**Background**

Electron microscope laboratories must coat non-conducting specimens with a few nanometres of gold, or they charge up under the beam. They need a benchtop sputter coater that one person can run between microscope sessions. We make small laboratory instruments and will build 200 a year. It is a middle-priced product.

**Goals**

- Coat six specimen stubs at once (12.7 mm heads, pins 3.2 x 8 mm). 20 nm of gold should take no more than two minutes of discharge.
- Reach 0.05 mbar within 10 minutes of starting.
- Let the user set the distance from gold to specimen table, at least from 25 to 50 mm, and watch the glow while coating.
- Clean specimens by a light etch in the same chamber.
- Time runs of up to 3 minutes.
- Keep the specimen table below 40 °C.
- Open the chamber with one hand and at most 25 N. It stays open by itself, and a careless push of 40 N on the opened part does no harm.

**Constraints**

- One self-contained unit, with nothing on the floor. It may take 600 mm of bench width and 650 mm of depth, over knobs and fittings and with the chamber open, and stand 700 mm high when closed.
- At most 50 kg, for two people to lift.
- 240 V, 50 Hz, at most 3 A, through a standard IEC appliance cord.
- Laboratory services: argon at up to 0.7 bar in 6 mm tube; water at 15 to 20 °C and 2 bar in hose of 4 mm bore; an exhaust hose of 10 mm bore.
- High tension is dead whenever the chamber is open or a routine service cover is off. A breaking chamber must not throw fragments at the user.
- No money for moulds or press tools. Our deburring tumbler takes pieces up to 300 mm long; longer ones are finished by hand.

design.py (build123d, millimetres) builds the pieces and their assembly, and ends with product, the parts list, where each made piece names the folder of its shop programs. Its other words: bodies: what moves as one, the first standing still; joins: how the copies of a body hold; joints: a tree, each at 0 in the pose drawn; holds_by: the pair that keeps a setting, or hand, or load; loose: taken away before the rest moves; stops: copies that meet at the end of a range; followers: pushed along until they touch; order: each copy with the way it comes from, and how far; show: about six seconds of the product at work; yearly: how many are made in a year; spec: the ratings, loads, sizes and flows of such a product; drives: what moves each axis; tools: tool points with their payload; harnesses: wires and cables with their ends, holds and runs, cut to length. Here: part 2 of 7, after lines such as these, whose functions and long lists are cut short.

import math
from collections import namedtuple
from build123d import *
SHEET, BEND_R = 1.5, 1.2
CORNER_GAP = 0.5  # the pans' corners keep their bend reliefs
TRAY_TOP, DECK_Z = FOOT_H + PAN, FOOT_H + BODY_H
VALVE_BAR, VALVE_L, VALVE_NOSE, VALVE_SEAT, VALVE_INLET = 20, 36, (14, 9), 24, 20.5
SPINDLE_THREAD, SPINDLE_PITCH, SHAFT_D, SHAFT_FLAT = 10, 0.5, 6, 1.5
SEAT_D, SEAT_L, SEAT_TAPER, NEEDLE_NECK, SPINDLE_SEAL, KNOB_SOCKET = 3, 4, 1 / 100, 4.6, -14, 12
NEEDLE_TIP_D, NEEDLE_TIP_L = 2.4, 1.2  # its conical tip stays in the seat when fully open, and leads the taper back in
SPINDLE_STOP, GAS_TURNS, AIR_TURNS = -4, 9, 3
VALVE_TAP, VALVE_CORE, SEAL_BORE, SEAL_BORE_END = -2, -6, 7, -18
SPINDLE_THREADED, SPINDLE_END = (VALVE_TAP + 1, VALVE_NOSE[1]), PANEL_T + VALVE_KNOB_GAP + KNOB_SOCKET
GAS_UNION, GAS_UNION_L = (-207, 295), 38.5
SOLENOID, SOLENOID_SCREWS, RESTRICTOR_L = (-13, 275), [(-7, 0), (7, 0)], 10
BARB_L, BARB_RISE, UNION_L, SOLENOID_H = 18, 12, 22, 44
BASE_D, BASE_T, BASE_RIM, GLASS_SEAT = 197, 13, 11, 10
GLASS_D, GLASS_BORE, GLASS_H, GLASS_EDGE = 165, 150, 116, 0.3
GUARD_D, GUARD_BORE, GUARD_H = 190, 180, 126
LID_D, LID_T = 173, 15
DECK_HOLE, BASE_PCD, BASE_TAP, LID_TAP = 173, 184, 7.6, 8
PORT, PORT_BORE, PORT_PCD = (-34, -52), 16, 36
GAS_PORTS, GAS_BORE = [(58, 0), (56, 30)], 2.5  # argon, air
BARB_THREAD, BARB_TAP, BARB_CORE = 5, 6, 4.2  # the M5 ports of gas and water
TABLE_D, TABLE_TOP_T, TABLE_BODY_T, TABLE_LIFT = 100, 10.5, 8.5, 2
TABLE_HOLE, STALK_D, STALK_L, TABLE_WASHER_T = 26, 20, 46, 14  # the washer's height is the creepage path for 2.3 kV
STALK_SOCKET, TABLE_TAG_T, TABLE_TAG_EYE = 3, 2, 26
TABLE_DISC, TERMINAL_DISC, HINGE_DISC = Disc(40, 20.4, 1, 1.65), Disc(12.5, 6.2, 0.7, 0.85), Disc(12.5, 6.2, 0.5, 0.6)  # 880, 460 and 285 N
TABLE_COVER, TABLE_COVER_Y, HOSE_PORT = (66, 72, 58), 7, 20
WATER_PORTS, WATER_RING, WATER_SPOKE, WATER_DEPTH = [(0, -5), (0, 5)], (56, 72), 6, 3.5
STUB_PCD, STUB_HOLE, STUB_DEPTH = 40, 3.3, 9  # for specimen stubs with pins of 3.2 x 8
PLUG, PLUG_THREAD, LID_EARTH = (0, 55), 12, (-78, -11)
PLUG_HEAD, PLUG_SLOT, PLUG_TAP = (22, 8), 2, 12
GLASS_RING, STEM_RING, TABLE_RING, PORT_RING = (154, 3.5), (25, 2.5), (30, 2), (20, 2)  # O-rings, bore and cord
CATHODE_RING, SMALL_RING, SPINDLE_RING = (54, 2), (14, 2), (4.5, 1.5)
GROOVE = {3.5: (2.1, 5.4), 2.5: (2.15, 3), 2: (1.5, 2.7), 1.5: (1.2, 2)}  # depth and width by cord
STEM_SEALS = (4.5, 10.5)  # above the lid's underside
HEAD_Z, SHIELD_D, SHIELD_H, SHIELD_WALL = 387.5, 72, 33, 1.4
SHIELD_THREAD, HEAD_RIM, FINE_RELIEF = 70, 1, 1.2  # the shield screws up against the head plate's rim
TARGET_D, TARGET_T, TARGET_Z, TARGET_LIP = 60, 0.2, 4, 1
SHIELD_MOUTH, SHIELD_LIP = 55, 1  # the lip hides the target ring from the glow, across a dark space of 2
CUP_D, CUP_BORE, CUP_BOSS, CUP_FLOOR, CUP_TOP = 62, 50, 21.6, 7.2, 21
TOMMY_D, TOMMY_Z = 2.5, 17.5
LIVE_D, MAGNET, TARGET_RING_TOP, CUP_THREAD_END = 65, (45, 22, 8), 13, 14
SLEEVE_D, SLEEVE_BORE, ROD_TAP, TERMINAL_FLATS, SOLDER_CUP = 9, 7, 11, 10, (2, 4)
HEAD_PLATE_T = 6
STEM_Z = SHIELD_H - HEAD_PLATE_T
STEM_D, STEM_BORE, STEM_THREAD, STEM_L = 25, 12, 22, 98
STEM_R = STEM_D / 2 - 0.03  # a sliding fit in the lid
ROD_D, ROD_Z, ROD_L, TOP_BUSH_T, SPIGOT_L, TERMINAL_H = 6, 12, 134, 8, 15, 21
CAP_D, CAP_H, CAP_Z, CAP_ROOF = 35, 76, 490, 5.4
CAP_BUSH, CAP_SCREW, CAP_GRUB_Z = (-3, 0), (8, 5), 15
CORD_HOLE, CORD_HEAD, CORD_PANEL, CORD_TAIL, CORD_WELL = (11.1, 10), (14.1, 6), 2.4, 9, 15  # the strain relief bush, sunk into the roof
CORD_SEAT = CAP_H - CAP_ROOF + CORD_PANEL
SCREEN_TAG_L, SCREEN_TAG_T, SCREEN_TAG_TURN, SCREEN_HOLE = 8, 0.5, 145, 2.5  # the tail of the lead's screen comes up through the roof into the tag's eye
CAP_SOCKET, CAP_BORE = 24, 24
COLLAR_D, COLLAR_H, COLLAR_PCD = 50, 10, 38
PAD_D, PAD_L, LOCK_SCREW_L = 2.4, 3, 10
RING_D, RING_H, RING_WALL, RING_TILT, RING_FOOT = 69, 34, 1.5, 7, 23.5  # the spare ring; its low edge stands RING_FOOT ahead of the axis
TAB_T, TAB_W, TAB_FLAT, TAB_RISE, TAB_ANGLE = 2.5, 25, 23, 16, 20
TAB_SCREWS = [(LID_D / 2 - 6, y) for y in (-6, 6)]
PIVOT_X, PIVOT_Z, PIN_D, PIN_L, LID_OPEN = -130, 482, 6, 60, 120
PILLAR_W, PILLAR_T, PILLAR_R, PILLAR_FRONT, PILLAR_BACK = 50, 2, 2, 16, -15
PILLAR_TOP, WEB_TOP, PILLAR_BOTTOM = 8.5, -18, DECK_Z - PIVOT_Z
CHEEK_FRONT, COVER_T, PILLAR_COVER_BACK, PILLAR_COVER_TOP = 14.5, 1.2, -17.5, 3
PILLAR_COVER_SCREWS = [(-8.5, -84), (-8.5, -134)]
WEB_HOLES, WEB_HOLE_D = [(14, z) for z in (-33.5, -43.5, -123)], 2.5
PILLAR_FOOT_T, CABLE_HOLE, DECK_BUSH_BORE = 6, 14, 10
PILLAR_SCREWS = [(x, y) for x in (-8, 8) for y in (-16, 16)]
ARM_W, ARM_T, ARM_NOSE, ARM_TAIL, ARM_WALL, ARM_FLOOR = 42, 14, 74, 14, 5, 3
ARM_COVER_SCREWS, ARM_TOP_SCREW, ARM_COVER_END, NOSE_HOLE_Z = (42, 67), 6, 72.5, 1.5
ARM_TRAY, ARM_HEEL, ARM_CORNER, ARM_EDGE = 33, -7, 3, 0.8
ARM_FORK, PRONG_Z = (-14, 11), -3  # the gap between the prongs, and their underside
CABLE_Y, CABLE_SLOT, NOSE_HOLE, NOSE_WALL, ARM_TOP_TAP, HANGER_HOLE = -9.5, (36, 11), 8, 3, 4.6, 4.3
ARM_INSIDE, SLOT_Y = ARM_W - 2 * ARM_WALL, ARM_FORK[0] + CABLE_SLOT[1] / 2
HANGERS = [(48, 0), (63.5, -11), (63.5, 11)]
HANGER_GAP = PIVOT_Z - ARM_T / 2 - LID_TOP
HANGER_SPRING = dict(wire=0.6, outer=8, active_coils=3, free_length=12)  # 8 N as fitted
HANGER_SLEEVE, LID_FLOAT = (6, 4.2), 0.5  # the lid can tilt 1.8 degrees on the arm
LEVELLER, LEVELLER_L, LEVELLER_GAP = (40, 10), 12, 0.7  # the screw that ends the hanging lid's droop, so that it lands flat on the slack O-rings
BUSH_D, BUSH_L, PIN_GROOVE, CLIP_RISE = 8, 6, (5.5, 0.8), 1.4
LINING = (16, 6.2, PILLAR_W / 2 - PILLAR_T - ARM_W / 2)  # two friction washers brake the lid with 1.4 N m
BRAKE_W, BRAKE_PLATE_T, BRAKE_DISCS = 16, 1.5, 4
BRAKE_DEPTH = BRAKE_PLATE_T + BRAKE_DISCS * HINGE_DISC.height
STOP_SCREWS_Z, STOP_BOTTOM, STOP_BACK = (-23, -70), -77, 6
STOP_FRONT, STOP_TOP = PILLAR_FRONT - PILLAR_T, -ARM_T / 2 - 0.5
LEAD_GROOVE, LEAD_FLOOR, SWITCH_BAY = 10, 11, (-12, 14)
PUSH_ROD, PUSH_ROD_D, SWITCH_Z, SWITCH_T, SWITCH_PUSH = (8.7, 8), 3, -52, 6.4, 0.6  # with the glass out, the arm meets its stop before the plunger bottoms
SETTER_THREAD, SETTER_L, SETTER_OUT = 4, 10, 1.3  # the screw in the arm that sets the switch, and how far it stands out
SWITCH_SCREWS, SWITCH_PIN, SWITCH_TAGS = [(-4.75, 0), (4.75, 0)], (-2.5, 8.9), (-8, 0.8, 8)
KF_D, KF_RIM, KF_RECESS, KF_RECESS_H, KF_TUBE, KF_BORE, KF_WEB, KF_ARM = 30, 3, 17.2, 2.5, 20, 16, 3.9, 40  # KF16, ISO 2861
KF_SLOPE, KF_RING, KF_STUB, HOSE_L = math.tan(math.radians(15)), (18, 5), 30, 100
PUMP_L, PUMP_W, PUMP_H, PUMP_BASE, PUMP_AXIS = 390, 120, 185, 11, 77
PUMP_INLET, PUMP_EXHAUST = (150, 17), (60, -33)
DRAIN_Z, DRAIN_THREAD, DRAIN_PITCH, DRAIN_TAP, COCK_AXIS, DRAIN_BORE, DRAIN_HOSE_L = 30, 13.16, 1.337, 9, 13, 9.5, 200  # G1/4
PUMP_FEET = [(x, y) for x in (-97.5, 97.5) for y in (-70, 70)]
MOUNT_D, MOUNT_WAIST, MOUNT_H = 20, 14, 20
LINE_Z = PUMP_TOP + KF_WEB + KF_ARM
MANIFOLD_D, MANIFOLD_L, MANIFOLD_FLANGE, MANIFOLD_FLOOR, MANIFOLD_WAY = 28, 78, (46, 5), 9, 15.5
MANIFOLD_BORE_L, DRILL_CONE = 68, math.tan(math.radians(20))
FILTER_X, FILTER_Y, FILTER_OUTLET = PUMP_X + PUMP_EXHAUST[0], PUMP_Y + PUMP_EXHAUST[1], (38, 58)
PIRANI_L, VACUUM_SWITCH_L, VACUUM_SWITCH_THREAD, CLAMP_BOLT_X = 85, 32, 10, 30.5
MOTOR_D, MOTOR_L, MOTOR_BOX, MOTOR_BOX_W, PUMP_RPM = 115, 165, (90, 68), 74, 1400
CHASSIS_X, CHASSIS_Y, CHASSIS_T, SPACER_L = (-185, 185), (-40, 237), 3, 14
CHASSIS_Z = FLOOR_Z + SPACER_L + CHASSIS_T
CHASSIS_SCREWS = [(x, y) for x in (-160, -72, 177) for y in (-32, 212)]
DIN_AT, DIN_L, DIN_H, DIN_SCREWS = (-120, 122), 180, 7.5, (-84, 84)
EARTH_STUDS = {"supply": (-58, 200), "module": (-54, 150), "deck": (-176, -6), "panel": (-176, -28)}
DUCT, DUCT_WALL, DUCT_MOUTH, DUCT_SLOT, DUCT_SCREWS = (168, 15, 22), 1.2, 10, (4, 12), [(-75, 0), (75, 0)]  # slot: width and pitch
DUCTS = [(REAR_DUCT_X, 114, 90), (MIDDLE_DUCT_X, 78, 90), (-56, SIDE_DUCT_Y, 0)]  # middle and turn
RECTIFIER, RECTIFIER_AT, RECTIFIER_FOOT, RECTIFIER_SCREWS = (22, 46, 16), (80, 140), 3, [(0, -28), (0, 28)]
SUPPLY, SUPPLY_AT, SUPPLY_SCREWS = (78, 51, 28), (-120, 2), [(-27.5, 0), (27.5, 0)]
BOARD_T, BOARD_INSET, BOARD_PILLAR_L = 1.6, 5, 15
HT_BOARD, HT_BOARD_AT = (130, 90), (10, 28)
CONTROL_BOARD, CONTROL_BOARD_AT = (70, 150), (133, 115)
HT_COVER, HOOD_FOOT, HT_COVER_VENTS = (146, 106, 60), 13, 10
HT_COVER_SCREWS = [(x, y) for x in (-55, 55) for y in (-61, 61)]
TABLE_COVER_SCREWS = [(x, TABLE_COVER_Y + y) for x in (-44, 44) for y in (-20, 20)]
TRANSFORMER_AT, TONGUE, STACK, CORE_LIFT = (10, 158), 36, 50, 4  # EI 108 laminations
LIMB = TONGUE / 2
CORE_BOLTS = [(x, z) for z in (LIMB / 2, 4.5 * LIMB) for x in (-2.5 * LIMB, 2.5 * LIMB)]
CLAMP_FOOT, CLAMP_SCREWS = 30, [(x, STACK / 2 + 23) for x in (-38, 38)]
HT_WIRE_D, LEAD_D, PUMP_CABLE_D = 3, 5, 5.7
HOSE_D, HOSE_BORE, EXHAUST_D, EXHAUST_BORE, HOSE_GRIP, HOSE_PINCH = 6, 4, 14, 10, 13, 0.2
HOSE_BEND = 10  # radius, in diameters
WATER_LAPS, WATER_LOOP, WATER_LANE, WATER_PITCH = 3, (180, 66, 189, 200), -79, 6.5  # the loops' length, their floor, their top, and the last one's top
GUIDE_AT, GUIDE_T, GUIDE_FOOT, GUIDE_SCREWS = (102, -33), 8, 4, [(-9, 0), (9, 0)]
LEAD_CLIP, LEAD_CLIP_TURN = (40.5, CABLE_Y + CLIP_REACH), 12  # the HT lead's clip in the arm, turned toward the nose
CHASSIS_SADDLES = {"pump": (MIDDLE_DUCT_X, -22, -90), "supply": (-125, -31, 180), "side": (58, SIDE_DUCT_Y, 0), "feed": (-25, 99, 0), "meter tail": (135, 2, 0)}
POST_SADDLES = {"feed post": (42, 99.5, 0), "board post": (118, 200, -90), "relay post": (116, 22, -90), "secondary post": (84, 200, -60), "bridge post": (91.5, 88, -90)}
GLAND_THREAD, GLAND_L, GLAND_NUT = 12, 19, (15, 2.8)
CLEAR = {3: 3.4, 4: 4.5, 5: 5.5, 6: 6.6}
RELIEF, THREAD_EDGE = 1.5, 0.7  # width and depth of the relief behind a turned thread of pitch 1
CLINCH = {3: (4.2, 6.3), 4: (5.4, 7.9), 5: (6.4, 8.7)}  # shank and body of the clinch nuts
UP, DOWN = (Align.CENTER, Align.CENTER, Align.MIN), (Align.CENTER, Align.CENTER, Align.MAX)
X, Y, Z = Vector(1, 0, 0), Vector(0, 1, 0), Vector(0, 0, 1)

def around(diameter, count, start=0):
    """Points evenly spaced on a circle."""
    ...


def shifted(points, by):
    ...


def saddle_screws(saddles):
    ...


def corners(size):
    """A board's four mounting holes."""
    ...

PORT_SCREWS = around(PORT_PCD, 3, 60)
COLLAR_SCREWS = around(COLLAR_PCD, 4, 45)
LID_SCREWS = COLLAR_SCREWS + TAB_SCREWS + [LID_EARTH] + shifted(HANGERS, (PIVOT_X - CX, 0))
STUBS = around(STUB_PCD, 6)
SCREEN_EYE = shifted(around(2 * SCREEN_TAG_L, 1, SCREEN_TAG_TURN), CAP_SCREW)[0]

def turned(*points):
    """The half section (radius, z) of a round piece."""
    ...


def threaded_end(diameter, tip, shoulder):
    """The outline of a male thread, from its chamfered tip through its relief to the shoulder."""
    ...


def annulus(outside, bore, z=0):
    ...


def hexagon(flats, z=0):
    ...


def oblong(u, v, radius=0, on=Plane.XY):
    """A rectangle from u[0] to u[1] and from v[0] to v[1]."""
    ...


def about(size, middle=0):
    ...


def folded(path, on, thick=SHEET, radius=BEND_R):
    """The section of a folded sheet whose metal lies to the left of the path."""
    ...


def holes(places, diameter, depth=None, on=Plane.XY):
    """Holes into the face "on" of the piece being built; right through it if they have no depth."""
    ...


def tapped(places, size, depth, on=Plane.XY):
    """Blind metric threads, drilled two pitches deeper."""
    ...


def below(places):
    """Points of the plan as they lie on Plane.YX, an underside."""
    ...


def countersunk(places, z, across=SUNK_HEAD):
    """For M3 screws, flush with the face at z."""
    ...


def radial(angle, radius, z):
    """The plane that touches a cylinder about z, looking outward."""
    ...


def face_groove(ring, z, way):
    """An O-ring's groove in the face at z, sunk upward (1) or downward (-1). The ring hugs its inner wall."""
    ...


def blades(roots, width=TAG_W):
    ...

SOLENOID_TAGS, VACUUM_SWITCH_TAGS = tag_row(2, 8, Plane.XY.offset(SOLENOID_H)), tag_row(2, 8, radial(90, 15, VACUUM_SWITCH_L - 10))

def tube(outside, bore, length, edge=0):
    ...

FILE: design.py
def make_glass_cylinder():
    return tube(GLASS_D, GLASS_BORE, GLASS_H, GLASS_EDGE)


def make_implosion_guard():
    return tube(GUARD_D, GUARD_BORE, GUARD_H, 0.5)


def make_table_body():
    """Water rises in the stalk, parts round the ring channel and falls again."""
    edge, socket = TABLE_D / 2 - 0.5, STALK_D / 2
    with BuildPart() as part:
        revolve(turned((0, STALK_SOCKET), (socket, STALK_SOCKET), (socket, 0), (edge - 1, 0), (edge, 1), (edge, TABLE_BODY_T), (0, TABLE_BODY_T)))
        with BuildSketch(Plane.XY.offset(TABLE_BODY_T)):
            add(annulus(*WATER_RING[::-1]))
            reach = sum(WATER_RING) / 4 - WATER_PORTS[1][1]
            with PolarLocations(WATER_PORTS[1][1] + reach / 2, 2, 90):
                SlotCenterToCenter(reach, WATER_SPOKE)
        extrude(amount=-WATER_DEPTH, mode=Mode.SUBTRACT)
        face_groove(TABLE_RING, 0, 1)
        holes(WATER_PORTS, BARB_CORE)
    return part.part


def make_table_stalk():
    """Brazed into the table's underside, z = 0. It carries the water and the etch voltage through the baseplate"""
    thread, spigot = STALK_D / 2, STALK_D / 2 - 0.05
    with BuildPart() as part:
        revolve(turned((0, -STALK_L), (thread - THREAD_EDGE, -STALK_L), (thread, THREAD_EDGE - STALK_L), (thread, -1), (spigot, -0.5),
                       (spigot, STALK_SOCKET - 0.5), (spigot - 0.5, STALK_SOCKET), (0, STALK_SOCKET)))
        holes(WATER_PORTS, BARB_CORE)
        holes(below(WATER_PORTS), BARB_THREAD, BARB_TAP, Plane.YX.offset(STALK_L))
    return part.part


def make_table_tag():
    """Spreads the disc spring's load over the table washer."""
    with BuildPart() as part:
        with BuildSketch() as plan:
            Circle(TABLE_DISC.outside / 2 + 0.5)
            SlotCenterPoint((0, TABLE_TAG_EYE / 2), (0, TABLE_TAG_EYE), 7)
            fillet(plan.vertices().filter_by(lambda v: 10 < v.Y < TABLE_TAG_EYE - 2), 3)
        extrude(amount=TABLE_TAG_T)
        holes([(0, 0)], STALK_D + 0.4)
        holes([(0, TABLE_TAG_EYE)], 2)
    return part.part


def make_table_top():
    with BuildPart() as part:
        Cylinder(TABLE_D / 2, TABLE_TOP_T, align=UP)
        chamfer(part.edges().sort_by(Axis.Z)[-1], 0.5)
        holes(STUBS, STUB_HOLE, STUB_DEPTH, Plane.XY.offset(TABLE_TOP_T))
    return part.part


def flanged_bush(flange, thick, outside, length, bore):
    """Its flange stands on z = 0 and its spigot hangs below."""
    with BuildPart() as part:
        revolve(turned((bore / 2, -length), (outside / 2 - 0.3, -length), (outside / 2, 0.3 - length), (outside / 2, 0), (flange / 2, 0), (flange / 2, thick), (bore / 2, thick)))
    return part.part


def make_table_bush():
    return flanged_bush(60, TABLE_LIFT, TABLE_HOLE - 0.2, BASE_T + TABLE_WASHER_T - 1, STALK_D + 0.2)


def make_table_washer():
    return tube(44, TABLE_HOLE, TABLE_WASHER_T, 0.5)


def hood(length, width, height):
    """A folded box that stands on z = 0, on a foot at either side."""
    end, wall, foot = length / 2, width / 2, width / 2 + HOOD_FOOT
    with BuildPart() as part:
        extrude(folded([(-foot, 0), (-wall, 0), (-wall, height), (wall, height), (wall, 0), (foot, 0)], Plane.YZ, radius=SHEET), end - SHEET, both=True)
        extrude(folded([(-end, CORNER_GAP), (-end, height), (end, height), (end, CORNER_GAP)], Plane.XZ, radius=SHEET), wall - SHEET - CORNER_GAP, both=True)
    return part.part


def make_table_cover():
    """Earthed."""
    with BuildPart() as part:
        with Locations((TABLE_COVER_Y, 0)):
            add(hood(*TABLE_COVER))
        holes(below(TABLE_COVER_SCREWS), CLEAR[3])
        holes([(0, 0)], HOSE_PORT)
        holes([(TABLE_TAG_EYE, 0)], GLAND_THREAD + 0.3)
    return part.part


def make_lid():
    top, (depth, width) = Plane.XY.offset(LID_T), GROOVE[STEM_RING[1]]
    with BuildPart() as part:
        add(tube(LID_D, STEM_D, LID_T, 0.5))
        face_groove(GLASS_RING, 0, 1)
        for z in STEM_SEALS:
            with Locations((0, 0, z)):
                Cylinder(STEM_D / 2 + depth, width, mode=Mode.SUBTRACT)
        holes([PLUG], PLUG_THREAD)
        tapped(LID_SCREWS, 3, LID_TAP, top)
    return part.part


def make_port_plug():
    """Blanks the lid's spare port from below; its sealing face is z = 0."""
    head, height = PLUG_HEAD[0] / 2, PLUG_HEAD[1]
    with BuildPart() as part:
        revolve(turned((0, -height), (head - 2, -height), (head, 2 - height), (head, 0), *threaded_end(PLUG_THREAD, LID_T, 0)[::-1], (0, LID_T)))
        face_groove(SMALL_RING, 0, -1)
        with Locations((0, 0, -height)):
            Box(2 * head, PLUG_SLOT, PLUG_SLOT, align=UP, mode=Mode.SUBTRACT)  # driver slot
    return part.part


def make_lift_tab():
    heel, angle = LID_D / 2, math.radians(TAB_ANGLE)
    tip = Vector(heel + TAB_RISE * math.cos(angle), TAB_RISE * math.sin(angle))
    with BuildPart() as part:
        extrude(folded([(heel - TAB_FLAT, 0), (heel, 0), tip], Plane.XZ, TAB_T, 3), TAB_W / 2, both=True)
        fillet(part.edges().filter_by(lambda e: abs(e.length - TAB_T) < 0.01).group_by(Axis.X)[-1], 4)
        countersunk(TAB_SCREWS, TAB_T)
    return part.part


COLLAR_LOCKS = [radial(a, STEM_R, COLLAR_H / 2) for a in (0, 90, 180, 270)]  # where the pads bear on the stem


def make_collar():
    with BuildPart() as part:
        add(tube(COLLAR_D, STEM_D + 0.2, COLLAR_H, 0.5))
        countersunk(COLLAR_SCREWS, COLLAR_H)
        for seat in COLLAR_LOCKS:
            holes([(0, 0)], 3, COLLAR_D / 3, seat.offset(COLLAR_D / 2 - STEM_R))
    return part.part


def make_clamp_pad():
    """Lies under a clamp screw, so that the polished stem stays free of burrs. It is"""
    with BuildPart() as part:
        Cylinder(PAD_D / 2, PAD_L, align=UP)
    return part.part


def make_spare_shield_ring():
    return tube(RING_D, RING_D - 2 * RING_WALL, RING_H)


# ================================================================ Cathode

CAP_GRUB = radial(90, CAP_D / 2, CAP_GRUB_Z)
TOMMY_HOLES = [radial(angle, CUP_D / 2, TOMMY_Z) for angle in (0, 180)]


def make_stem():
    """Polished where it slides in the lid's O-rings, which it enters by a 15 degree lead-in. Its bore is open to the air."""
    bore = STEM_BORE / 2
    with BuildPart() as part:
        revolve(turned((bore, 0.3), (bore + 0.3, 0), *threaded_end(STEM_THREAD, 0, HEAD_PLATE_T), (STEM_R, HEAD_PLATE_T), (STEM_R, STEM_L - 3), (STEM_R - 0.8, STEM_L),
                       (bore + 0.3, STEM_L), (bore, STEM_L - 0.3)))
    return part.part


def make_head_plate():
    bore, thread, neck, shoulder = STEM_THREAD / 2, SHIELD_THREAD / 2, SHIELD_THREAD / 2 - 0.6, HEAD_PLATE_T - HEAD_RIM
    with BuildPart() as part:
        revolve(turned((bore, 0), (thread - 0.5, 0), (thread, 0.5), (thread, shoulder - FINE_RELIEF), (neck, shoulder - FINE_RELIEF), (neck, shoulder),
                       (SHIELD_D / 2, shoulder), (SHIELD_D / 2, HEAD_PLATE_T), (bore, HEAD_PLATE_T)))
    return part.part


def make_shield():
    with BuildPart() as part:
        add(tube(SHIELD_D, SHIELD_D - 2 * SHIELD_WALL, SHIELD_H - HEAD_RIM))
        extrude(annulus(SHIELD_D, SHIELD_MOUTH), SHIELD_LIP)
        holes([(0, 0)], SHIELD_THREAD, HEAD_PLATE_T, Plane.XY.offset(SHIELD_H - HEAD_RIM))
    return part.part


def make_head_insulator():
    spigot, thick = STEM_BORE / 2 - 0.1, STEM_Z - CUP_TOP
    with BuildPart() as part:
        extrude(annulus(LIVE_D, ROD_D + 0.2), thick)
        extrude(annulus(2 * spigot, SLEEVE_D + 0.2, thick), SPIGOT_L)  # laps the sleeve
        face_groove(SMALL_RING, thick, -1)
    return part.part


def make_rod_sleeve():
    return tube(SLEEVE_D, SLEEVE_BORE, STEM_L - 0.5)


def make_top_bush():
    with BuildPart() as part:
        add(flanged_bush(STEM_D - 2, TOP_BUSH_T, STEM_BORE - 0.2, SPIGOT_L, ROD_D + 0.2))
        holes([(0, 0)], SLEEVE_D + 0.2, SPIGOT_L)
    return part.part


def make_cathode_cup():
    """The target lies on its underside; the magnet sits in it, at air pressure."""
    face, relief = TARGET_Z + TARGET_T, CUP_THREAD_END + RELIEF
    with BuildPart() as part:
        revolve(turned((0, face), *threaded_end(CUP_D, face, relief), (CUP_D / 2, relief), (CUP_D / 2, CUP_TOP), (0, CUP_TOP)))
        extrude(annulus(CUP_BORE, CUP_BOSS, CUP_FLOOR), CUP_TOP, mode=Mode.SUBTRACT)
        face_groove(CATHODE_RING, CUP_TOP, -1)
        tapped([(0, 0)], ROD_D, ROD_TAP, Plane.XY.offset(CUP_TOP))
        for side in TOMMY_HOLES:  # a pin holds the cup while the target ring is turned
            holes([(0, 0)], TOMMY_D, TOMMY_D, side)
    return part.part


def make_magnet():
    return tube(*MAGNET)


def make_pole_piece():
    return tube(CUP_BORE - 1, MAGNET[1], CUP_TOP - CUP_FLOOR - MAGNET[2] - 0.1, 0.5)


def make_target():
    with BuildPart() as part:
        Cylinder(TARGET_D / 2, TARGET_T, align=UP)
    return part.part

def make_target_ring():
    """Knurled outside, for the fingers."""
    lip, outside, thread, relief, face = TARGET_D / 2 - 2, LIVE_D / 2, CUP_D / 2, CUP_D / 2 + 0.1, TARGET_Z - TARGET_LIP
    with BuildPart() as part:
        revolve(turned((lip + 0.5, face), (outside - 0.5, face), (outside, face + 0.5), (outside, TARGET_RING_TOP - 0.5), (outside - 0.5, TARGET_RING_TOP), (thread, TARGET_RING_TOP),
                       (thread, TARGET_Z + RELIEF), (relief, TARGET_Z + RELIEF), (relief, TARGET_Z), (lip, TARGET_Z), (lip, face + 0.5)))
    return part.part


def pin(diameter, length, edge):
    with BuildPart() as part:
        Cylinder(diameter / 2, length, align=UP)
        chamfer(part.edges().filter_by(GeomType.CIRCLE), edge)
    return part.part


def make_conductor_rod():
    return pin(ROD_D, ROD_L, 0.7)


def make_terminal_nut():
    """Draws the head together against the stem; the HT core is soldered into its cup."""
    face, corner, shoulder = TERMINAL_FLATS / 2 - 0.2, TERMINAL_FLATS / 2 + 1, TERMINAL_H - 5
    with BuildPart() as part:
        extrude(hexagon(TERMINAL_FLATS), TERMINAL_H)
        revolve(turned((0, 0), (face, 0), (corner, 0.7), (corner, shoulder - 0.7), (face, shoulder), (3, shoulder), (3, TERMINAL_H - 0.7), (2.3, TERMINAL_H), (0, TERMINAL_H)), mode=Mode.INTERSECT)
        tapped([(0, 0)], ROD_D, ROD_TAP, Plane.YX)
        holes([(0, 0)], *SOLDER_CUP, Plane.XY.offset(TERMINAL_H))
    return part.part


def make_terminal_cap():
    top = Plane.XY.offset(CAP_H)
    with BuildPart() as part:
        add(pin(CAP_D, CAP_H, 0.7))
        socket = STEM_D / 2
        revolve(turned((0, 0), (socket + 0.5, 0), (socket, 0.5), (socket, CAP_SOCKET), (CAP_BORE / 2, CAP_SOCKET + 0.5), (CAP_BORE / 2, CAP_H - CAP_ROOF), (0, CAP_H - CAP_ROOF)), mode=Mode.SUBTRACT)
        holes([CAP_BUSH], CORD_WELL, CAP_H - CORD_SEAT, top)
        extrude(oblong(*map(about, CORD_HOLE, CAP_BUSH), 3, top), -CAP_ROOF, mode=Mode.SUBTRACT)  # its flats keep the bush from turning
        holes([CAP_SCREW], 3, CAP_ROOF, top)  # earths the lead's screen
        holes([SCREEN_EYE], SCREEN_HOLE, CAP_ROOF, top)
        holes([(0, 0)], 4, CAP_D / 3, CAP_GRUB)
    return part.part


# ================================================================ Hinge

def make_pillar():
    half = PILLAR_W / 2
    with BuildPart() as part:
        path = [(PILLAR_BACK, -half), (PILLAR_FRONT, -half), (PILLAR_FRONT, half), (PILLAR_BACK, half)]
        extrude(folded(path, Plane.XY.offset(PILLAR_BOTTOM), PILLAR_T, PILLAR_R), WEB_TOP - PILLAR_BOTTOM, dir=Z)
        with BuildSketch(Plane.XZ.offset(-half), Plane.XZ.offset(half - PILLAR_T)) as cheek:
            flat, relief = PILLAR_FRONT - PILLAR_T - PILLAR_R, WEB_TOP + 1
            Polygon((PILLAR_BACK, WEB_TOP), (flat, WEB_TOP), (flat, relief), (CHEEK_FRONT, relief), (CHEEK_FRONT, PILLAR_TOP), (PILLAR_BACK, PILLAR_TOP), align=None)
            fillet(cheek.vertices().group_by(Axis.Y)[-1], 6)
        extrude(amount=PILLAR_T)
        holes([(0, 0)], PIN_D, on=Plane.XZ)
        holes(PILLAR_COVER_SCREWS, CLINCH[3][0], on=Plane.XZ)
        holes([(0, z) for z in STOP_SCREWS_Z], CLEAR[3], on=Plane.YZ)
        holes(WEB_HOLES, WEB_HOLE_D, on=Plane.YZ)
    return part.part


def make_pillar_foot():
    """Welded into the pillar"""
    with BuildPart() as part:
        extrude(oblong((PILLAR_BACK, PILLAR_FRONT - PILLAR_T), about(PILLAR_W - 2 * PILLAR_T), 3), PILLAR_FOOT_T)
        holes([(0, 0)], CABLE_HOLE)
        holes(PILLAR_SCREWS, 4)
    return part.part


def make_pillar_cover():
    half, low = PILLAR_W / 2 + COVER_T, PILLAR_BOTTOM + 0.5
    with BuildPart() as part:
        path = [(0, half), (PILLAR_COVER_BACK, half), (PILLAR_COVER_BACK, -half), (0, -half)]
        extrude(folded(path, Plane.XY.offset(low), COVER_T), PILLAR_COVER_TOP - low, dir=Z)
        extrude(oblong(about(24), about(29), 10, Plane.XZ), PILLAR_W, both=True, mode=Mode.SUBTRACT)  # clears the pivot
        holes(PILLAR_COVER_SCREWS, CLEAR[3], on=Plane.XZ)
    return part.part


ARM_SIDES = [Plane((0, side * ARM_W / 2, 0), x_dir=X, z_dir=Y * side) for side in (-1, 1)]


def make_arm():
    """The leads cross the pivot in its slot and run on in its tray. Two prongs behind the pivot meet the stop when the lid is open."""
    half, top = ARM_T / 2, Plane.XY.offset(ARM_T / 2)
    with BuildPart() as part:
        extrude(oblong((-ARM_TAIL, ARM_NOSE), about(ARM_W)), half, both=True)
        chamfer(part.edges().group_by(Axis.Z)[-1], ARM_EDGE)
        extrude(oblong((-2 * ARM_TAIL, ARM_HEEL), ARM_FORK, ARM_CORNER), half, both=True, mode=Mode.SUBTRACT)
        extrude(oblong((-ARM_TAIL, ARM_HEEL), about(ARM_W), on=Plane.XY.offset(PRONG_Z)), -ARM_T, mode=Mode.SUBTRACT)
        extrude(oblong(about(BRAKE_W), about(ARM_T), on=ARM_SIDES[1]), -BRAKE_DEPTH, mode=Mode.SUBTRACT)  # keys the brake plate
        extrude(oblong((ARM_TRAY, ARM_NOSE - NOSE_WALL), about(ARM_INSIDE), ARM_CORNER, top), ARM_FLOOR - ARM_T, mode=Mode.SUBTRACT)
        extrude(oblong((-2 * ARM_TAIL, CABLE_SLOT[0]), about(CABLE_SLOT[1], SLOT_Y), ARM_CORNER), half, both=True, mode=Mode.SUBTRACT)
        holes([(0, 0)], BUSH_D, on=Plane.XZ)
        holes([(0, NOSE_HOLE_Z)], NOSE_HOLE, NOSE_WALL, Plane.YZ.offset(ARM_NOSE))
        holes(HANGERS, HANGER_HOLE)
        holes([LEAD_CLIP, LEVELLER], 3)
        holes([PUSH_ROD], SETTER_THREAD)
        holes([PUSH_ROD], CLEAR[SETTER_THREAD], ARM_T - SETTER_L, top)
        for side in ARM_SIDES:
            holes([(x, 0) for x in ARM_COVER_SCREWS], 3, ARM_WALL + 1, side)
        tapped([(ARM_TOP_SCREW, 0)], 3, ARM_TOP_TAP, top)
    return part.part


def make_arm_cover():
    half, top = ARM_W / 2 + COVER_T, ARM_T / 2 + COVER_T
    with BuildPart() as part:
        path = [(half, -ARM_T / 2), (half, top), (-half, top), (-half, -ARM_T / 2)]
        extrude(folded(path, Plane.YZ.offset(CHEEK_FRONT + 0.5), COVER_T), ARM_COVER_END - CHEEK_FRONT - 0.5, dir=X)
        extrude(oblong((0, CHEEK_FRONT + 3), about(ARM_W - 6), 2, Plane.XY.offset(top)), -COVER_T)  # tongue between the cheeks
        extrude(oblong((0, 37), (-ARM_T, 2 - ARM_T / 2), on=Plane.XZ), ARM_W, both=True, mode=Mode.SUBTRACT)
        holes([(x, 0) for x in ARM_COVER_SCREWS], CLEAR[3], on=Plane.XZ)
        holes([(ARM_TOP_SCREW, 0)], CLEAR[3])
    return part.part


OPEN_ARM = Plane.XY.rotated((0, -LID_OPEN, 0)).offset(PRONG_Z)  # the prongs' underside when the lid is open
STOP_REACH = ARM_TAIL + 2  # room for the swing of the prongs
SWITCH = Plane((PUSH_ROD[0] + SWITCH_T / 2, PUSH_ROD[1] + SWITCH_PIN[0], SWITCH_Z), x_dir=-Y, z_dir=-X)


def make_arm_stop():
    """Hangs behind the pillar's web: its two horns stop the open lid, and it guides the push rod and carries the lid switch."""
    with BuildPart() as part:
        extrude(oblong((STOP_BACK, PILLAR_FRONT), (STOP_BOTTOM, STOP_TOP), on=Plane.XZ), ARM_W / 2, both=True)
        extrude(oblong((STOP_FRONT, PILLAR_FRONT), (STOP_BOTTOM, WEB_TOP), on=Plane.XZ), ARM_W / 2, both=True, mode=Mode.SUBTRACT)  # step for the web
        extrude(oblong((-STOP_REACH, 0), about(ARM_W), on=OPEN_ARM), ARM_T, mode=Mode.SUBTRACT)
        extrude(oblong(ARM_FORK, (WEB_TOP, 0), ARM_CORNER, Plane.YZ), STOP_FRONT, mode=Mode.SUBTRACT)
        extrude(oblong(about(LEAD_GROOVE, SLOT_Y), (SWITCH_Z, 0), on=Plane.YZ), LEAD_FLOOR, mode=Mode.SUBTRACT)
        extrude(oblong(about(2 * ARM_W), SWITCH_BAY, on=SWITCH), 2 * SWITCH_T, mode=Mode.SUBTRACT)
        holes([PUSH_ROD], PUSH_ROD_D, -SWITCH_Z)
        holes(SWITCH_SCREWS, 2, on=SWITCH)
        holes([(0, z) for z in STOP_SCREWS_Z], 3, on=Plane.YZ)
    return part.part


PUSH_ROD_Z = SWITCH_Z + SWITCH_PIN[1] - SWITCH_PUSH


def make_push_rod():
    return pin(PUSH_ROD_D - 0.1, -ARM_T / 2 - SETTER_OUT - PUSH_ROD_Z, 0.5)


def make_hanger_spring():
    """So light that the lid's weight lays it flat on its O-ring, though the slack rings lift it by 1.8. It is"""
    outer = HANGER_SPRING["outer"]
    return tube(outer, outer - 2 * HANGER_SPRING["wire"], HANGER_GAP)


def make_hanger_sleeve():
    """Stands in a hanger spring, and ends the lid's float before the screws bind in the arm. It is"""
    return tube(*HANGER_SLEEVE, HANGER_GAP - LID_FLOAT)


PIN_GROOVES = about(PILLAR_W + 2 * CLIP_RISE - PIN_GROOVE[1], PIN_L / 2)


def make_pivot_pin():
    """Its clips sit in grooves, and so tie the cheeks together against the brake's springs."""
    with BuildPart() as part:
        add(pin(PIN_D - 0.04, PIN_L, 0.8))
        for z in PIN_GROOVES:
            extrude(annulus(PIN_D, PIN_GROOVE[0], z), PIN_GROOVE[1] / 2, both=True, mode=Mode.SUBTRACT)
    return part.part


def make_brake_plate():
    """Turns with the arm."""
    with BuildPart() as part:
        extrude(oblong(about(BRAKE_W - 0.25), about(ARM_T), 0.5), BRAKE_PLATE_T)
        holes([(0, 0)], LINING[1])
    return part.part


# ================================================================ Valves and foreline

VALVE_SIDE, VALVE_STOP = radial(0, VALVE_BAR / 2, -VALVE_INLET), radial(180, VALVE_BAR / 2, SPINDLE_STOP)
SEAT_CONE = [(SEAT_D / 2, -VALVE_SEAT - SEAT_L), ((SEAT_D + SEAT_TAPER * SEAT_L) / 2, -VALVE_SEAT)]
NEEDLE_POINT = [(NEEDLE_TIP_D / 2, -VALVE_SEAT - SEAT_L - NEEDLE_TIP_L), *SEAT_CONE, (NEEDLE_NECK / 2, -VALVE_SEAT)]


def make_valve_body():
    """Its shoulder, z = 0, bears on the back of the panel. Gas enters at the side and leaves at the end.
    The spindle's O-ring passes the stop screw in the wide core, and enters its bore by a 15 degree lead-in."""
    (nose, top), core, bore = VALVE_NOSE, (SPINDLE_THREAD - SPINDLE_PITCH) / 2, SEAL_BORE / 2
    with BuildPart() as part:
        Box(VALVE_BAR, VALVE_BAR, VALVE_L, align=DOWN)
        revolve(turned((0, 0), *threaded_end(nose, top, 0)[::-1], (0, top)))
        revolve(turned((0, -VALVE_SEAT), (bore - 0.1, -VALVE_SEAT), (bore - 0.1, SEAL_BORE_END), (bore, SEAL_BORE_END), (bore, VALVE_CORE - 2), (bore + 0.4, VALVE_CORE - 0.5),
                       (core, VALVE_CORE), (core, top), (0, top)), mode=Mode.SUBTRACT)
        holes([(0, 0)], SPINDLE_THREAD, top - VALVE_TAP, Plane.XY.offset(top))
        revolve(turned((0, -VALVE_L), (SEAT_CONE[0][0], -VALVE_L), *SEAT_CONE, (0, -VALVE_SEAT)), mode=Mode.SUBTRACT)
        tapped([(0, 0)], BARB_THREAD, BARB_TAP, Plane.YX.offset(VALVE_L))
        holes([(0, 0)], BARB_THREAD, BARB_TAP, VALVE_SIDE)
        holes([(0, 0)], BARB_CORE, VALVE_BAR / 2, VALVE_SIDE)
        holes([(0, 0)], 3, VALVE_BAR / 2, VALVE_STOP)
    return part.part


def spindle(point, turns):
    """Drawn shut, in the body's frame: "point" is its outline from the tip to the neck. The stop screw stands in its waist."""
    neck, waist, land, thread = point[-1][0], 1.8, SEAL_BORE / 2 - 0.05, SPINDLE_THREAD / 2
    (depth, width), (start, top), stop = GROOVE[SPINDLE_RING[1]], SPINDLE_THREADED, SPINDLE_STOP - 1.5 - turns * SPINDLE_PITCH
    with BuildPart() as part:
        revolve(turned((0, point[0][1]), *point, (neck, -17), (land - 0.5, -17), (land, -16.5), (land, stop), (waist, stop), (waist, start),
                       (thread - 0.6, start), (thread, start + 0.6), (thread, top - 0.6), (thread - 0.6, top),
                       (SHAFT_D / 2, top), (SHAFT_D / 2, SPINDLE_END - 0.5), (SHAFT_D / 2 - 0.5, SPINDLE_END), (0, SPINDLE_END)))
        extrude(annulus(SPINDLE_THREAD, SEAL_BORE - 2 * depth, SPINDLE_SEAL), width / 2, both=True, mode=Mode.SUBTRACT)
        extrude(oblong(about(SHAFT_D), (-SHAFT_D, -SHAFT_FLAT), on=Plane.XY.offset(SPINDLE_END)), -KNOB_SOCKET - 0.5, mode=Mode.SUBTRACT)  # flat for the knob
    return part.part


def make_gas_needle():
    """Lapped into its seat until its shoulder lands, so that the taper can't wedge. The gap opens 2.5 microns a turn:
    1.3 sccm at one turn, 5 at one and a half (0.1 mbar), 12 at two, 30 at three. From four turns on it flushes with the restrictor's 40 sccm (0.8 mbar)."""
    return spindle(NEEDLE_POINT, GAS_TURNS)


def make_air_spindle():
    slope = math.tan(math.radians(30))
    return spindle([(SEAT_D / 2 + rise * slope, rise - VALVE_SEAT) for rise in (-1, 1)], AIR_TURNS)


def make_restrictor():
    """Its jewel, in the floor of the female thread, stays undrawn."""
    with BuildPart() as part:
        extrude(hexagon(8), RESTRICTOR_L)
        shank(BARB_THREAD, 4.5)
        holes([(0, 0)], BARB_THREAD, BARB_TAP, Plane.XY.offset(RESTRICTOR_L))
        holes([(0, 0)], GAS_BORE)
    return part.part


def kf_flange(length, on=Plane.XY):
    """Adds a KF16 flange with its face on the plane, and its tube above it."""
    back = KF_RIM + KF_SLOPE * (KF_D - KF_TUBE) / 2
    section = turned((KF_BORE / 2, KF_RECESS_H), (KF_RECESS / 2, KF_RECESS_H), (KF_RECESS / 2, 0), (KF_D / 2, 0), (KF_D / 2, KF_RIM), (KF_TUBE / 2, back), (KF_TUBE / 2, length), (KF_BORE / 2, length))
    revolve(on * section, Axis(on.origin, on.z_dir))


MANIFOLD_ARMS = [radial(angle, MANIFOLD_D / 2, LINE_Z - DECK_Z) for angle in (0, 180)]
STUB_SOCKET = MANIFOLD_D / 2 + KF_STUB - KF_ARM


def make_manifold():
    """Hangs from the baseplate, z = 0. Two KF16 stubs are welded into its sides; the vacuum switch screws into its floor."""
    flange, thick, body, bore = MANIFOLD_FLANGE[0] / 2, MANIFOLD_FLANGE[1], MANIFOLD_D / 2, PORT_BORE / 2
    with BuildPart() as part:
        revolve(turned((0, -MANIFOLD_L), (body - 0.5, -MANIFOLD_L), (body, 0.5 - MANIFOLD_L), (body, -thick), (flange - 0.5, -thick), (flange, 0.5 - thick), (flange, 0),
                       (bore, 0), (bore, -MANIFOLD_BORE_L), (0, -MANIFOLD_BORE_L - bore * DRILL_CONE)))
        holes([(0, 0)], VACUUM_SWITCH_THREAD)
        face_groove(PORT_RING, 0, -1)
        holes(PORT_SCREWS, CLEAR[4])
        for arm in MANIFOLD_ARMS:
            holes([(0, 0)], MANIFOLD_WAY, body, arm)
            holes([(0, 0)], KF_TUBE, STUB_SOCKET, arm)
    return part.part


def make_weld_stub():
    with BuildPart() as part:
        kf_flange(KF_STUB)
    return part.part


def make_centring_ring():
    with BuildPart() as part:
        Cylinder(17 / 2, 8)
        Cylinder(KF_RING[0] / 2, KF_WEB)
        holes([(0, 0)], KF_BORE)
    return part.part


def make_kf_clamp_half():
    """One of two like halves, on the +y side; its knuckle takes the upper half of the hinge."""
    def flank(radius):
        return 4.97 + KF_SLOPE * (KF_D / 2 - radius)

    with BuildPart() as part:
        Cylinder(22.5, 16)
        extrude(oblong((-26.5, 36.5), about(18)), 8, both=True)  # lug, and the way to the hinge
        split(bisect_by=Plane.ZX.offset(1))
        with Locations((-26.5, 0)):
            Cylinder(6.2, 8, align=DOWN, mode=Mode.SUBTRACT)
            Cylinder(6, 8, align=UP)
        revolve(turned((11, -flank(11)), (16, -flank(16)), (16, flank(16)), (11, flank(11))), mode=Mode.SUBTRACT)
        holes([(0, 0)], 22)
        extrude(oblong((CLAMP_BOLT_X - 2.7, CLAMP_BOLT_X + 12), about(5.4), 2.6, Plane.XZ), -12, mode=Mode.SUBTRACT)  # fork for the bolt
    return part.part


def make_kf_clamp_bolt():
    with BuildPart() as part:
        with Locations(Plane.XZ.shift_origin((CLAMP_BOLT_X, 0, 0))):
            for z, radius, length in ((-13, 2.5, 38), (-13, 5, 4), (9, 5.5, 8)):  # bolt, eye, wing nut
                with Locations((0, 0, z)):
                    Cylinder(radius, length, align=UP)
            with Locations((0, 0, 18)):
                Box(3, 26, 10)
    return part.part


def make_bellows_hose():
    cuff, waves = 17, 11
    crest = [(11 if k % 2 else KF_BORE / 2 + 0.6, cuff + k * (HOSE_L - 2 * cuff) / (2 * waves)) for k in range(2 * waves + 1)]
    with BuildPart() as part:
        kf_flange(cuff)
        kf_flange(cuff, Plane.YX.offset(-HOSE_L))
        revolve(turned(*crest, *[(r - 0.4, z) for r, z in crest[::-1]]))
    return part.part


def make_elbow():
    cuff = 15
    with BuildPart() as part:
        kf_flange(cuff)
        kf_flange(cuff, Plane((-KF_ARM, 0, KF_ARM), z_dir=X))
        revolve(annulus(KF_TUBE, KF_BORE, cuff), Axis((cuff - KF_ARM, 0, cuff), -Y), 90)
    return part.part


def make_pirani_head():
    with BuildPart() as part:
        kf_flange(28)
        extrude(oblong(about(33), about(33), 4, Plane.XY.offset(28)), PIRANI_L - 34)
        with Locations((0, 0, PIRANI_L)):
            Box(27, 12.5, 6, align=DOWN)
            Box(11.9, 8.3, 14, align=DOWN, mode=Mode.SUBTRACT)  # RJ45 socket
    return part.part


def make_vacuum_switch():
    with BuildPart() as part:
        extrude(hexagon(22), 8)
        with Locations((0, 0, VACUUM_SWITCH_L)):
            Cylinder(16, VACUUM_SWITCH_L - 8, align=DOWN)
        extrude(annulus(VACUUM_SWITCH_THREAD, 4), -8)
        face_groove(SMALL_RING, 0, 1)
        blades(VACUUM_SWITCH_TAGS)
    return part.part


def make_mist_filter():
    with BuildPart() as part:
        with Locations((0, 0, 20)):
            Cylinder(24, 52, align=UP)
        fillet(part.edges().filter_by(GeomType.CIRCLE), 4)
        kf_flange(20)
        hose_tail(EXHAUST_BORE, radial(180, FILTER_OUTLET[0] - BARB_L, FILTER_OUTLET[1]))
    return part.part


DRAIN = Plane((PUMP_L / 2, 0, DRAIN_Z), x_dir=Y, z_dir=X)
COCK_TAIL, COCK_PLUG = radial(0, 6, COCK_AXIS), radial(90, 0, COCK_AXIS)


def make_pump():
    """Base, oil box and ports. The sight glass and drain face the lower front panel."""
    roof, nose = PUMP_H - KF_STUB, Plane.YZ.offset(PUMP_L / 2)
    with BuildPart() as part:
        extrude(oblong(about(PUMP_W), (PUMP_BASE, roof), 10, Plane.YZ), PUMP_L / 2)
        with Locations(*[(PUMP_L / 4, y, z) for y in about(PUMP_W) for z in range(40, 131, 10)]):
            Box(PUMP_L / 2 - 30, 8, 5, mode=Mode.SUBTRACT)  # cooling ribs
        extrude(oblong(about(225), about(160), 10), PUMP_BASE)
        holes(PUMP_FEET, CLEAR[6])
        holes([(0, PUMP_AXIS)], 32, 3, nose)
        holes([(0, 0)], DRAIN_THREAD, DRAIN_TAP + 3, DRAIN)
        extrude(Pos(PUMP_L / 2 - 30, -35) * hexagon(22, roof), 8)  # filler
        for x, y in (PUMP_INLET, PUMP_EXHAUST):
            kf_flange(KF_STUB, Plane((x, y, PUMP_H), z_dir=-Z))
    return part.part


def make_drain_cock():
    """Screws into the pump's drain, z = 0; its tail points to +x."""
    with BuildPart() as part:
        extrude(hexagon(17), COCK_AXIS + 8)
        shank(DRAIN_THREAD, DRAIN_TAP)
        hose_tail(EXHAUST_BORE, COCK_TAIL)
        holes([(0, 0)], 7, DRAIN_TAP + COCK_AXIS, Plane.YX.offset(DRAIN_TAP))
        holes([(0, 0)], 11, 15, COCK_PLUG.offset(8.5))
    return part.part


def make_drain_cock_plug():
    """Drawn shut, about its own axis; a quarter turn joins the drain to the tail."""
    with BuildPart() as part:
        revolve(turned((0, -6.5), (5.45, -6.5), (5.45, 10), (0, 10)))
        extrude(oblong(about(16), about(3), 1, Plane.XY.offset(10)), 9)  # wing
        for angle in (0, 90):
            holes([(0, 0)], 6, 8, radial(angle, 6, 0))
    return part.part


def make_drain_hose():
    """Stowed behind the lower panel. Led out and down it drains the pump; held up with a funnel it fills it, beside the sight glass."""
    return tube(EXHAUST_D, DRAIN_BORE, DRAIN_HOSE_L)


def make_hose_plug():
    with BuildPart() as part:
        revolve(turned((0, -6), (EXHAUST_D / 2, -6), (EXHAUST_D / 2, 0), *barbs(EXHAUST_BORE, 0, HOSE_GRIP), (0, HOSE_GRIP)))
    return part.part


def make_hose_guide():
    """Stands on the chassis, z = 0, and holds the water hoses' loops clear of it and of the pump. It is"""
    first, level, wall = WATER_LANE - GUIDE_AT[1], WATER_LOOP[1] - CHASSIS_Z, HOSE_D
    last = first + (2 * WATER_LAPS - 1) * WATER_PITCH
    with BuildPart() as part:
        with BuildSketch(Plane.YZ):
            Polygon((wall, 0), (wall, GUIDE_FOOT), (last + wall, level + wall), (first - wall, level + wall), (first - wall, level - wall), (last - wall, level - wall), (-wall, 0), align=None)
            with Locations(((first + last) / 2, level)):
                SlotCenterToCenter(last - first, HOSE_D + 0.2, mode=Mode.SUBTRACT)
        extrude(amount=GUIDE_T / 2, both=True)
        extrude(oblong(about(2 * GUIDE_SCREWS[1][0] + GUIDE_T), about(2 * wall), 2), GUIDE_FOOT)
        holes(GUIDE_SCREWS, CLEAR[3])
    return part.part


MOTOR = Plane((0, 0, PUMP_AXIS), x_dir=-Y, z_dir=-X)
MOTOR_GLAND = Plane((-MOTOR_BOX_W / 2, MOTOR_BOX[1], MOTOR_BOX[0]), x_dir=Z, z_dir=-X)


def make_pump_motor():
    """Along z from the pump's flange; the fan turns in the cowl at its end."""
    with BuildPart() as part:
        with BuildSketch():
            Circle(MOTOR_D / 2 - 6)
            with PolarLocations(MOTOR_D / 2 - 4, 24):
                Rectangle(7, 3)
        extrude(amount=MOTOR_L)
        with Locations((0, 0, MOTOR_L - 10)):
            Cylinder(MOTOR_D / 2, PUMP_L / 2 - MOTOR_L + 10, align=UP)
        holes([(0, 0)], MOTOR_D - 3, PUMP_L / 2 - MOTOR_L - 1.5, Plane.XY.offset(PUMP_L / 2 - 1.5))
        with BuildSketch(Plane.XY.offset(PUMP_L / 2)), PolarLocations(34, 18):
            SlotOverall(34, 5)
        extrude(amount=-1.5, mode=Mode.SUBTRACT)
        holes([(0, 0)], 14.1, MOTOR_L - 10, Plane.XY.offset(MOTOR_L))
        extrude(oblong(about(MOTOR_BOX_W), (MOTOR_D / 2 - 12, MOTOR_BOX[1] + 15), 4, Plane.XY.offset(MOTOR_BOX[0])), 42, both=True)  # terminal box
        add(MOTOR_GLAND * make_cable_gland(PUMP_CABLE_D))
    return part.part


def make_pump_rotor():
    with BuildPart() as part:
        with Locations((0, 0, 10)):
            Cylinder(7, MOTOR_L + 14, align=UP)
        with BuildSketch(Plane.XY.offset(MOTOR_L + 4)):
            Circle(15)
            with PolarLocations(31, 8):
                Rectangle(40, 2)
        extrude(amount=20)
    return part.part


def make_mount_plate():
    with BuildPart() as part:
        Cylinder(MOUNT_D / 2 - 0.3, 2, align=UP)
        Cylinder(4.7, 7, align=UP)
        holes([(0, 0)], 6, 6, Plane.YX)
    return part.part


def make_mount_rubber():
    with BuildPart() as part:
        revolve(turned((0, 7), (4.7, 7), (4.7, 2), (MOUNT_D / 2, 2), (MOUNT_D / 2, MOUNT_H - 2), (4.7, MOUNT_H - 2), (4.7, MOUNT_H - 7), (0, MOUNT_H - 7)))
        with Locations((0, 0, MOUNT_H / 2)):
            Torus(MOUNT_WAIST / 2 + 9, 9, mode=Mode.SUBTRACT)
    return part.part


def barbs(hose, start, end):
    """The outline of a hose tail with three barbs, from its root to its tip."""
    step = (end - start) / 4
    return [(hose / 2, start), *[(r, start + k * step) for k in (1, 2, 3) for r in (hose / 2, hose / 2 + 0.4)], (hose / 2 - 0.2, end)]


def hose_tail(hose, on):
    """Adds a bored hose tail that stands on the plane."""
    revolve(on * turned((0, 0), (hose / 2, 0), *barbs(hose, 4, BARB_L), (0, BARB_L)), Axis(on.origin, on.z_dir))
    holes([(0, 0)], hose - 1.5, BARB_L + 2, on.offset(BARB_L))


def make_hose_barb():
    with BuildPart() as part:
        extrude(hexagon(8), 4)
        shank(BARB_THREAD, 4.5)
        hose_tail(HOSE_BORE, Plane.XY)
        holes([(0, 0)], GAS_BORE)
    return part.part


ELBOW_TAIL = radial(0, 0, BARB_RISE)


def make_elbow_barb():
    """Swivels on a hollow screw, which bears on z = 0. Its tail points to +x."""
    neck = BARB_RISE + 4
    with BuildPart() as part:
        Cylinder(3.8, neck, align=UP)
        extrude(hexagon(8, neck), 3)
        shank(BARB_THREAD, 4.5)
        hose_tail(HOSE_BORE, ELBOW_TAIL)
        holes([(0, 0)], 2.8, neck + 3, Plane.YX.offset(4.5))
    return part.part


def laid_hose(start, lead, corners, rise, end, outside, bore):
    """Laid from the tip of one fitting, its origin, to that of another, and pushed on over their barbs. Its first and last corners lie lead and rise before the tips."""
    ends = [(tip * Pos(Z=z)).position for tip, z in ((start, -HOSE_GRIP), (start, lead), (end, rise), (end, -HOSE_GRIP))]
    way = [Plane(start).to_local_coords(Vector(p)) for p in (*ends[:2], *corners, *ends[2:])]
    with BuildPart() as part:
        with BuildLine() as path:
            FilletPolyline(*way, radius=HOSE_BEND * outside)
        sweep(annulus(outside, bore, -HOSE_GRIP), path.wire())
    return part.part


def make_air_filter():
    with BuildPart() as part:
        revolve(turned((0, -4.5), (2.5, -4.5), (2.5, 4), (3.5, 4), (2.5, 14), (0, 14)))
        extrude(hexagon(8), 4)
        holes([(0, 0)], 2.5, 16, Plane.YX.offset(4.5))
    return part.part


def bulkhead_union(thread, flats, hose):
    """Its hexagon bears on z = 0, outside the panel."""
    with BuildPart() as part:
        revolve(turned((0, -UNION_L), *barbs(hose, -8, -UNION_L)[::-1], (thread / 2, -8), (thread / 2, 5), *barbs(hose, 5, UNION_L), (0, UNION_L)))
        extrude(hexagon(flats), 5)
        holes([(0, 0)], hose - 1.5)
    return part.part


def make_water_union():
    return bulkhead_union(10, 14, HOSE_BORE)

def make_exhaust_union():
    return bulkhead_union(14, 17, EXHAUST_BORE)


def make_gas_union():
    with BuildPart() as part:
        revolve(turned((0, -UNION_L), *barbs(HOSE_BORE, -8, -UNION_L)[::-1], (4, -8), (4, 5), (5, 5), (5, GAS_UNION_L - 3), (0, GAS_UNION_L - 3)))
        extrude(hexagon(12), 8)
        holes([(0, 0)], 2.5)
    return part.part


def make_gas_union_nut():
    """The black cap nut that grips the 6 mm argon tube."""
    with BuildPart() as part:
        Cylinder(7, 16, align=DOWN)
        fillet(part.edges().sort_by(Axis.Z)[-1], 2.5)
        holes(around(15, 8, 22.5), 2, 16)
        holes([(0, 0)], 6.2)
        holes([(0, 0)], 10, 13, Plane.YX.offset(16))
    return part.part


SOLENOID_PORTS = [radial(a, 11, 9) for a in (0, 180)]


def make_solenoid_valve():
    with BuildPart() as part:
        Box(22, 20, 18, align=UP)
        Cylinder(9.5, SOLENOID_H, align=UP)  # coil
        holes(below(SOLENOID_SCREWS), 3, 5.5, Plane.YX)
        for port in SOLENOID_PORTS:
            holes([(0, 0)], 5, 6, port)
        blades(SOLENOID_TAGS)
    return part.part


# ================================================================ Supply

def make_chassis():
    with BuildPart() as part:
        extrude(oblong(CHASSIS_X, CHASSIS_Y, 5), -CHASSIS_T)
        holes(CHASSIS_SCREWS + list(EARTH_STUDS.values()), CLEAR[4])
        for size, places in CHASSIS_NUTS.items():
            holes(places, CLINCH[size][0])
        holes(shifted(SUPPLY_SCREWS, SUPPLY_AT) + BOARD_PILLARS + saddle_screws(POST_SADDLES), CLEAR[3])
    return part.part


TRANSFORMER_SCREWS = shifted([(x, side * y) for side in (-1, 1) for x, y in CLAMP_SCREWS], TRANSFORMER_AT)
DUCT_FIXINGS = [tuple(Vector(x, y) + Vector(p).rotate(Axis.Z, turn))[:2] for x, y, turn in DUCTS for p in DUCT_SCREWS]
RAIL_SCREWS = shifted([(0, y) for y in DIN_SCREWS], DIN_AT)
CHASSIS_NUTS = {3: shifted(HT_COVER_SCREWS, HT_BOARD_AT) + shifted(RECTIFIER_SCREWS, RECTIFIER_AT) + shifted(GUIDE_SCREWS, GUIDE_AT) + DUCT_FIXINGS + saddle_screws(CHASSIS_SADDLES),
                4: TRANSFORMER_SCREWS + RAIL_SCREWS}
CONTROL_BOARD_HOLES = corners(CONTROL_BOARD) + [(x, 0) for x in about(CONTROL_BOARD[0] - 2 * BOARD_INSET)]
BOARD_PILLARS = shifted(corners(HT_BOARD), HT_BOARD_AT) + shifted(CONTROL_BOARD_HOLES, CONTROL_BOARD_AT)


def make_e_core():
    with BuildPart() as part:
        extrude(oblong(about(6 * LIMB), (0, 4 * LIMB), on=Plane.XZ), STACK / 2, both=True)
        with Locations(*[(x, 0, LIMB) for x in about(3 * LIMB)]):
            Box(LIMB, STACK, 3 * LIMB, align=UP, mode=Mode.SUBTRACT)
        holes(CORE_BOLTS[:2], CLEAR[4], on=Plane.XZ)
    return part.part


def make_i_core():
    with BuildPart() as part:
        extrude(oblong(about(6 * LIMB), (4 * LIMB, 5 * LIMB), on=Plane.XZ), STACK / 2, both=True)
        holes(CORE_BOLTS[2:], CLEAR[4], on=Plane.XZ)
    return part.part
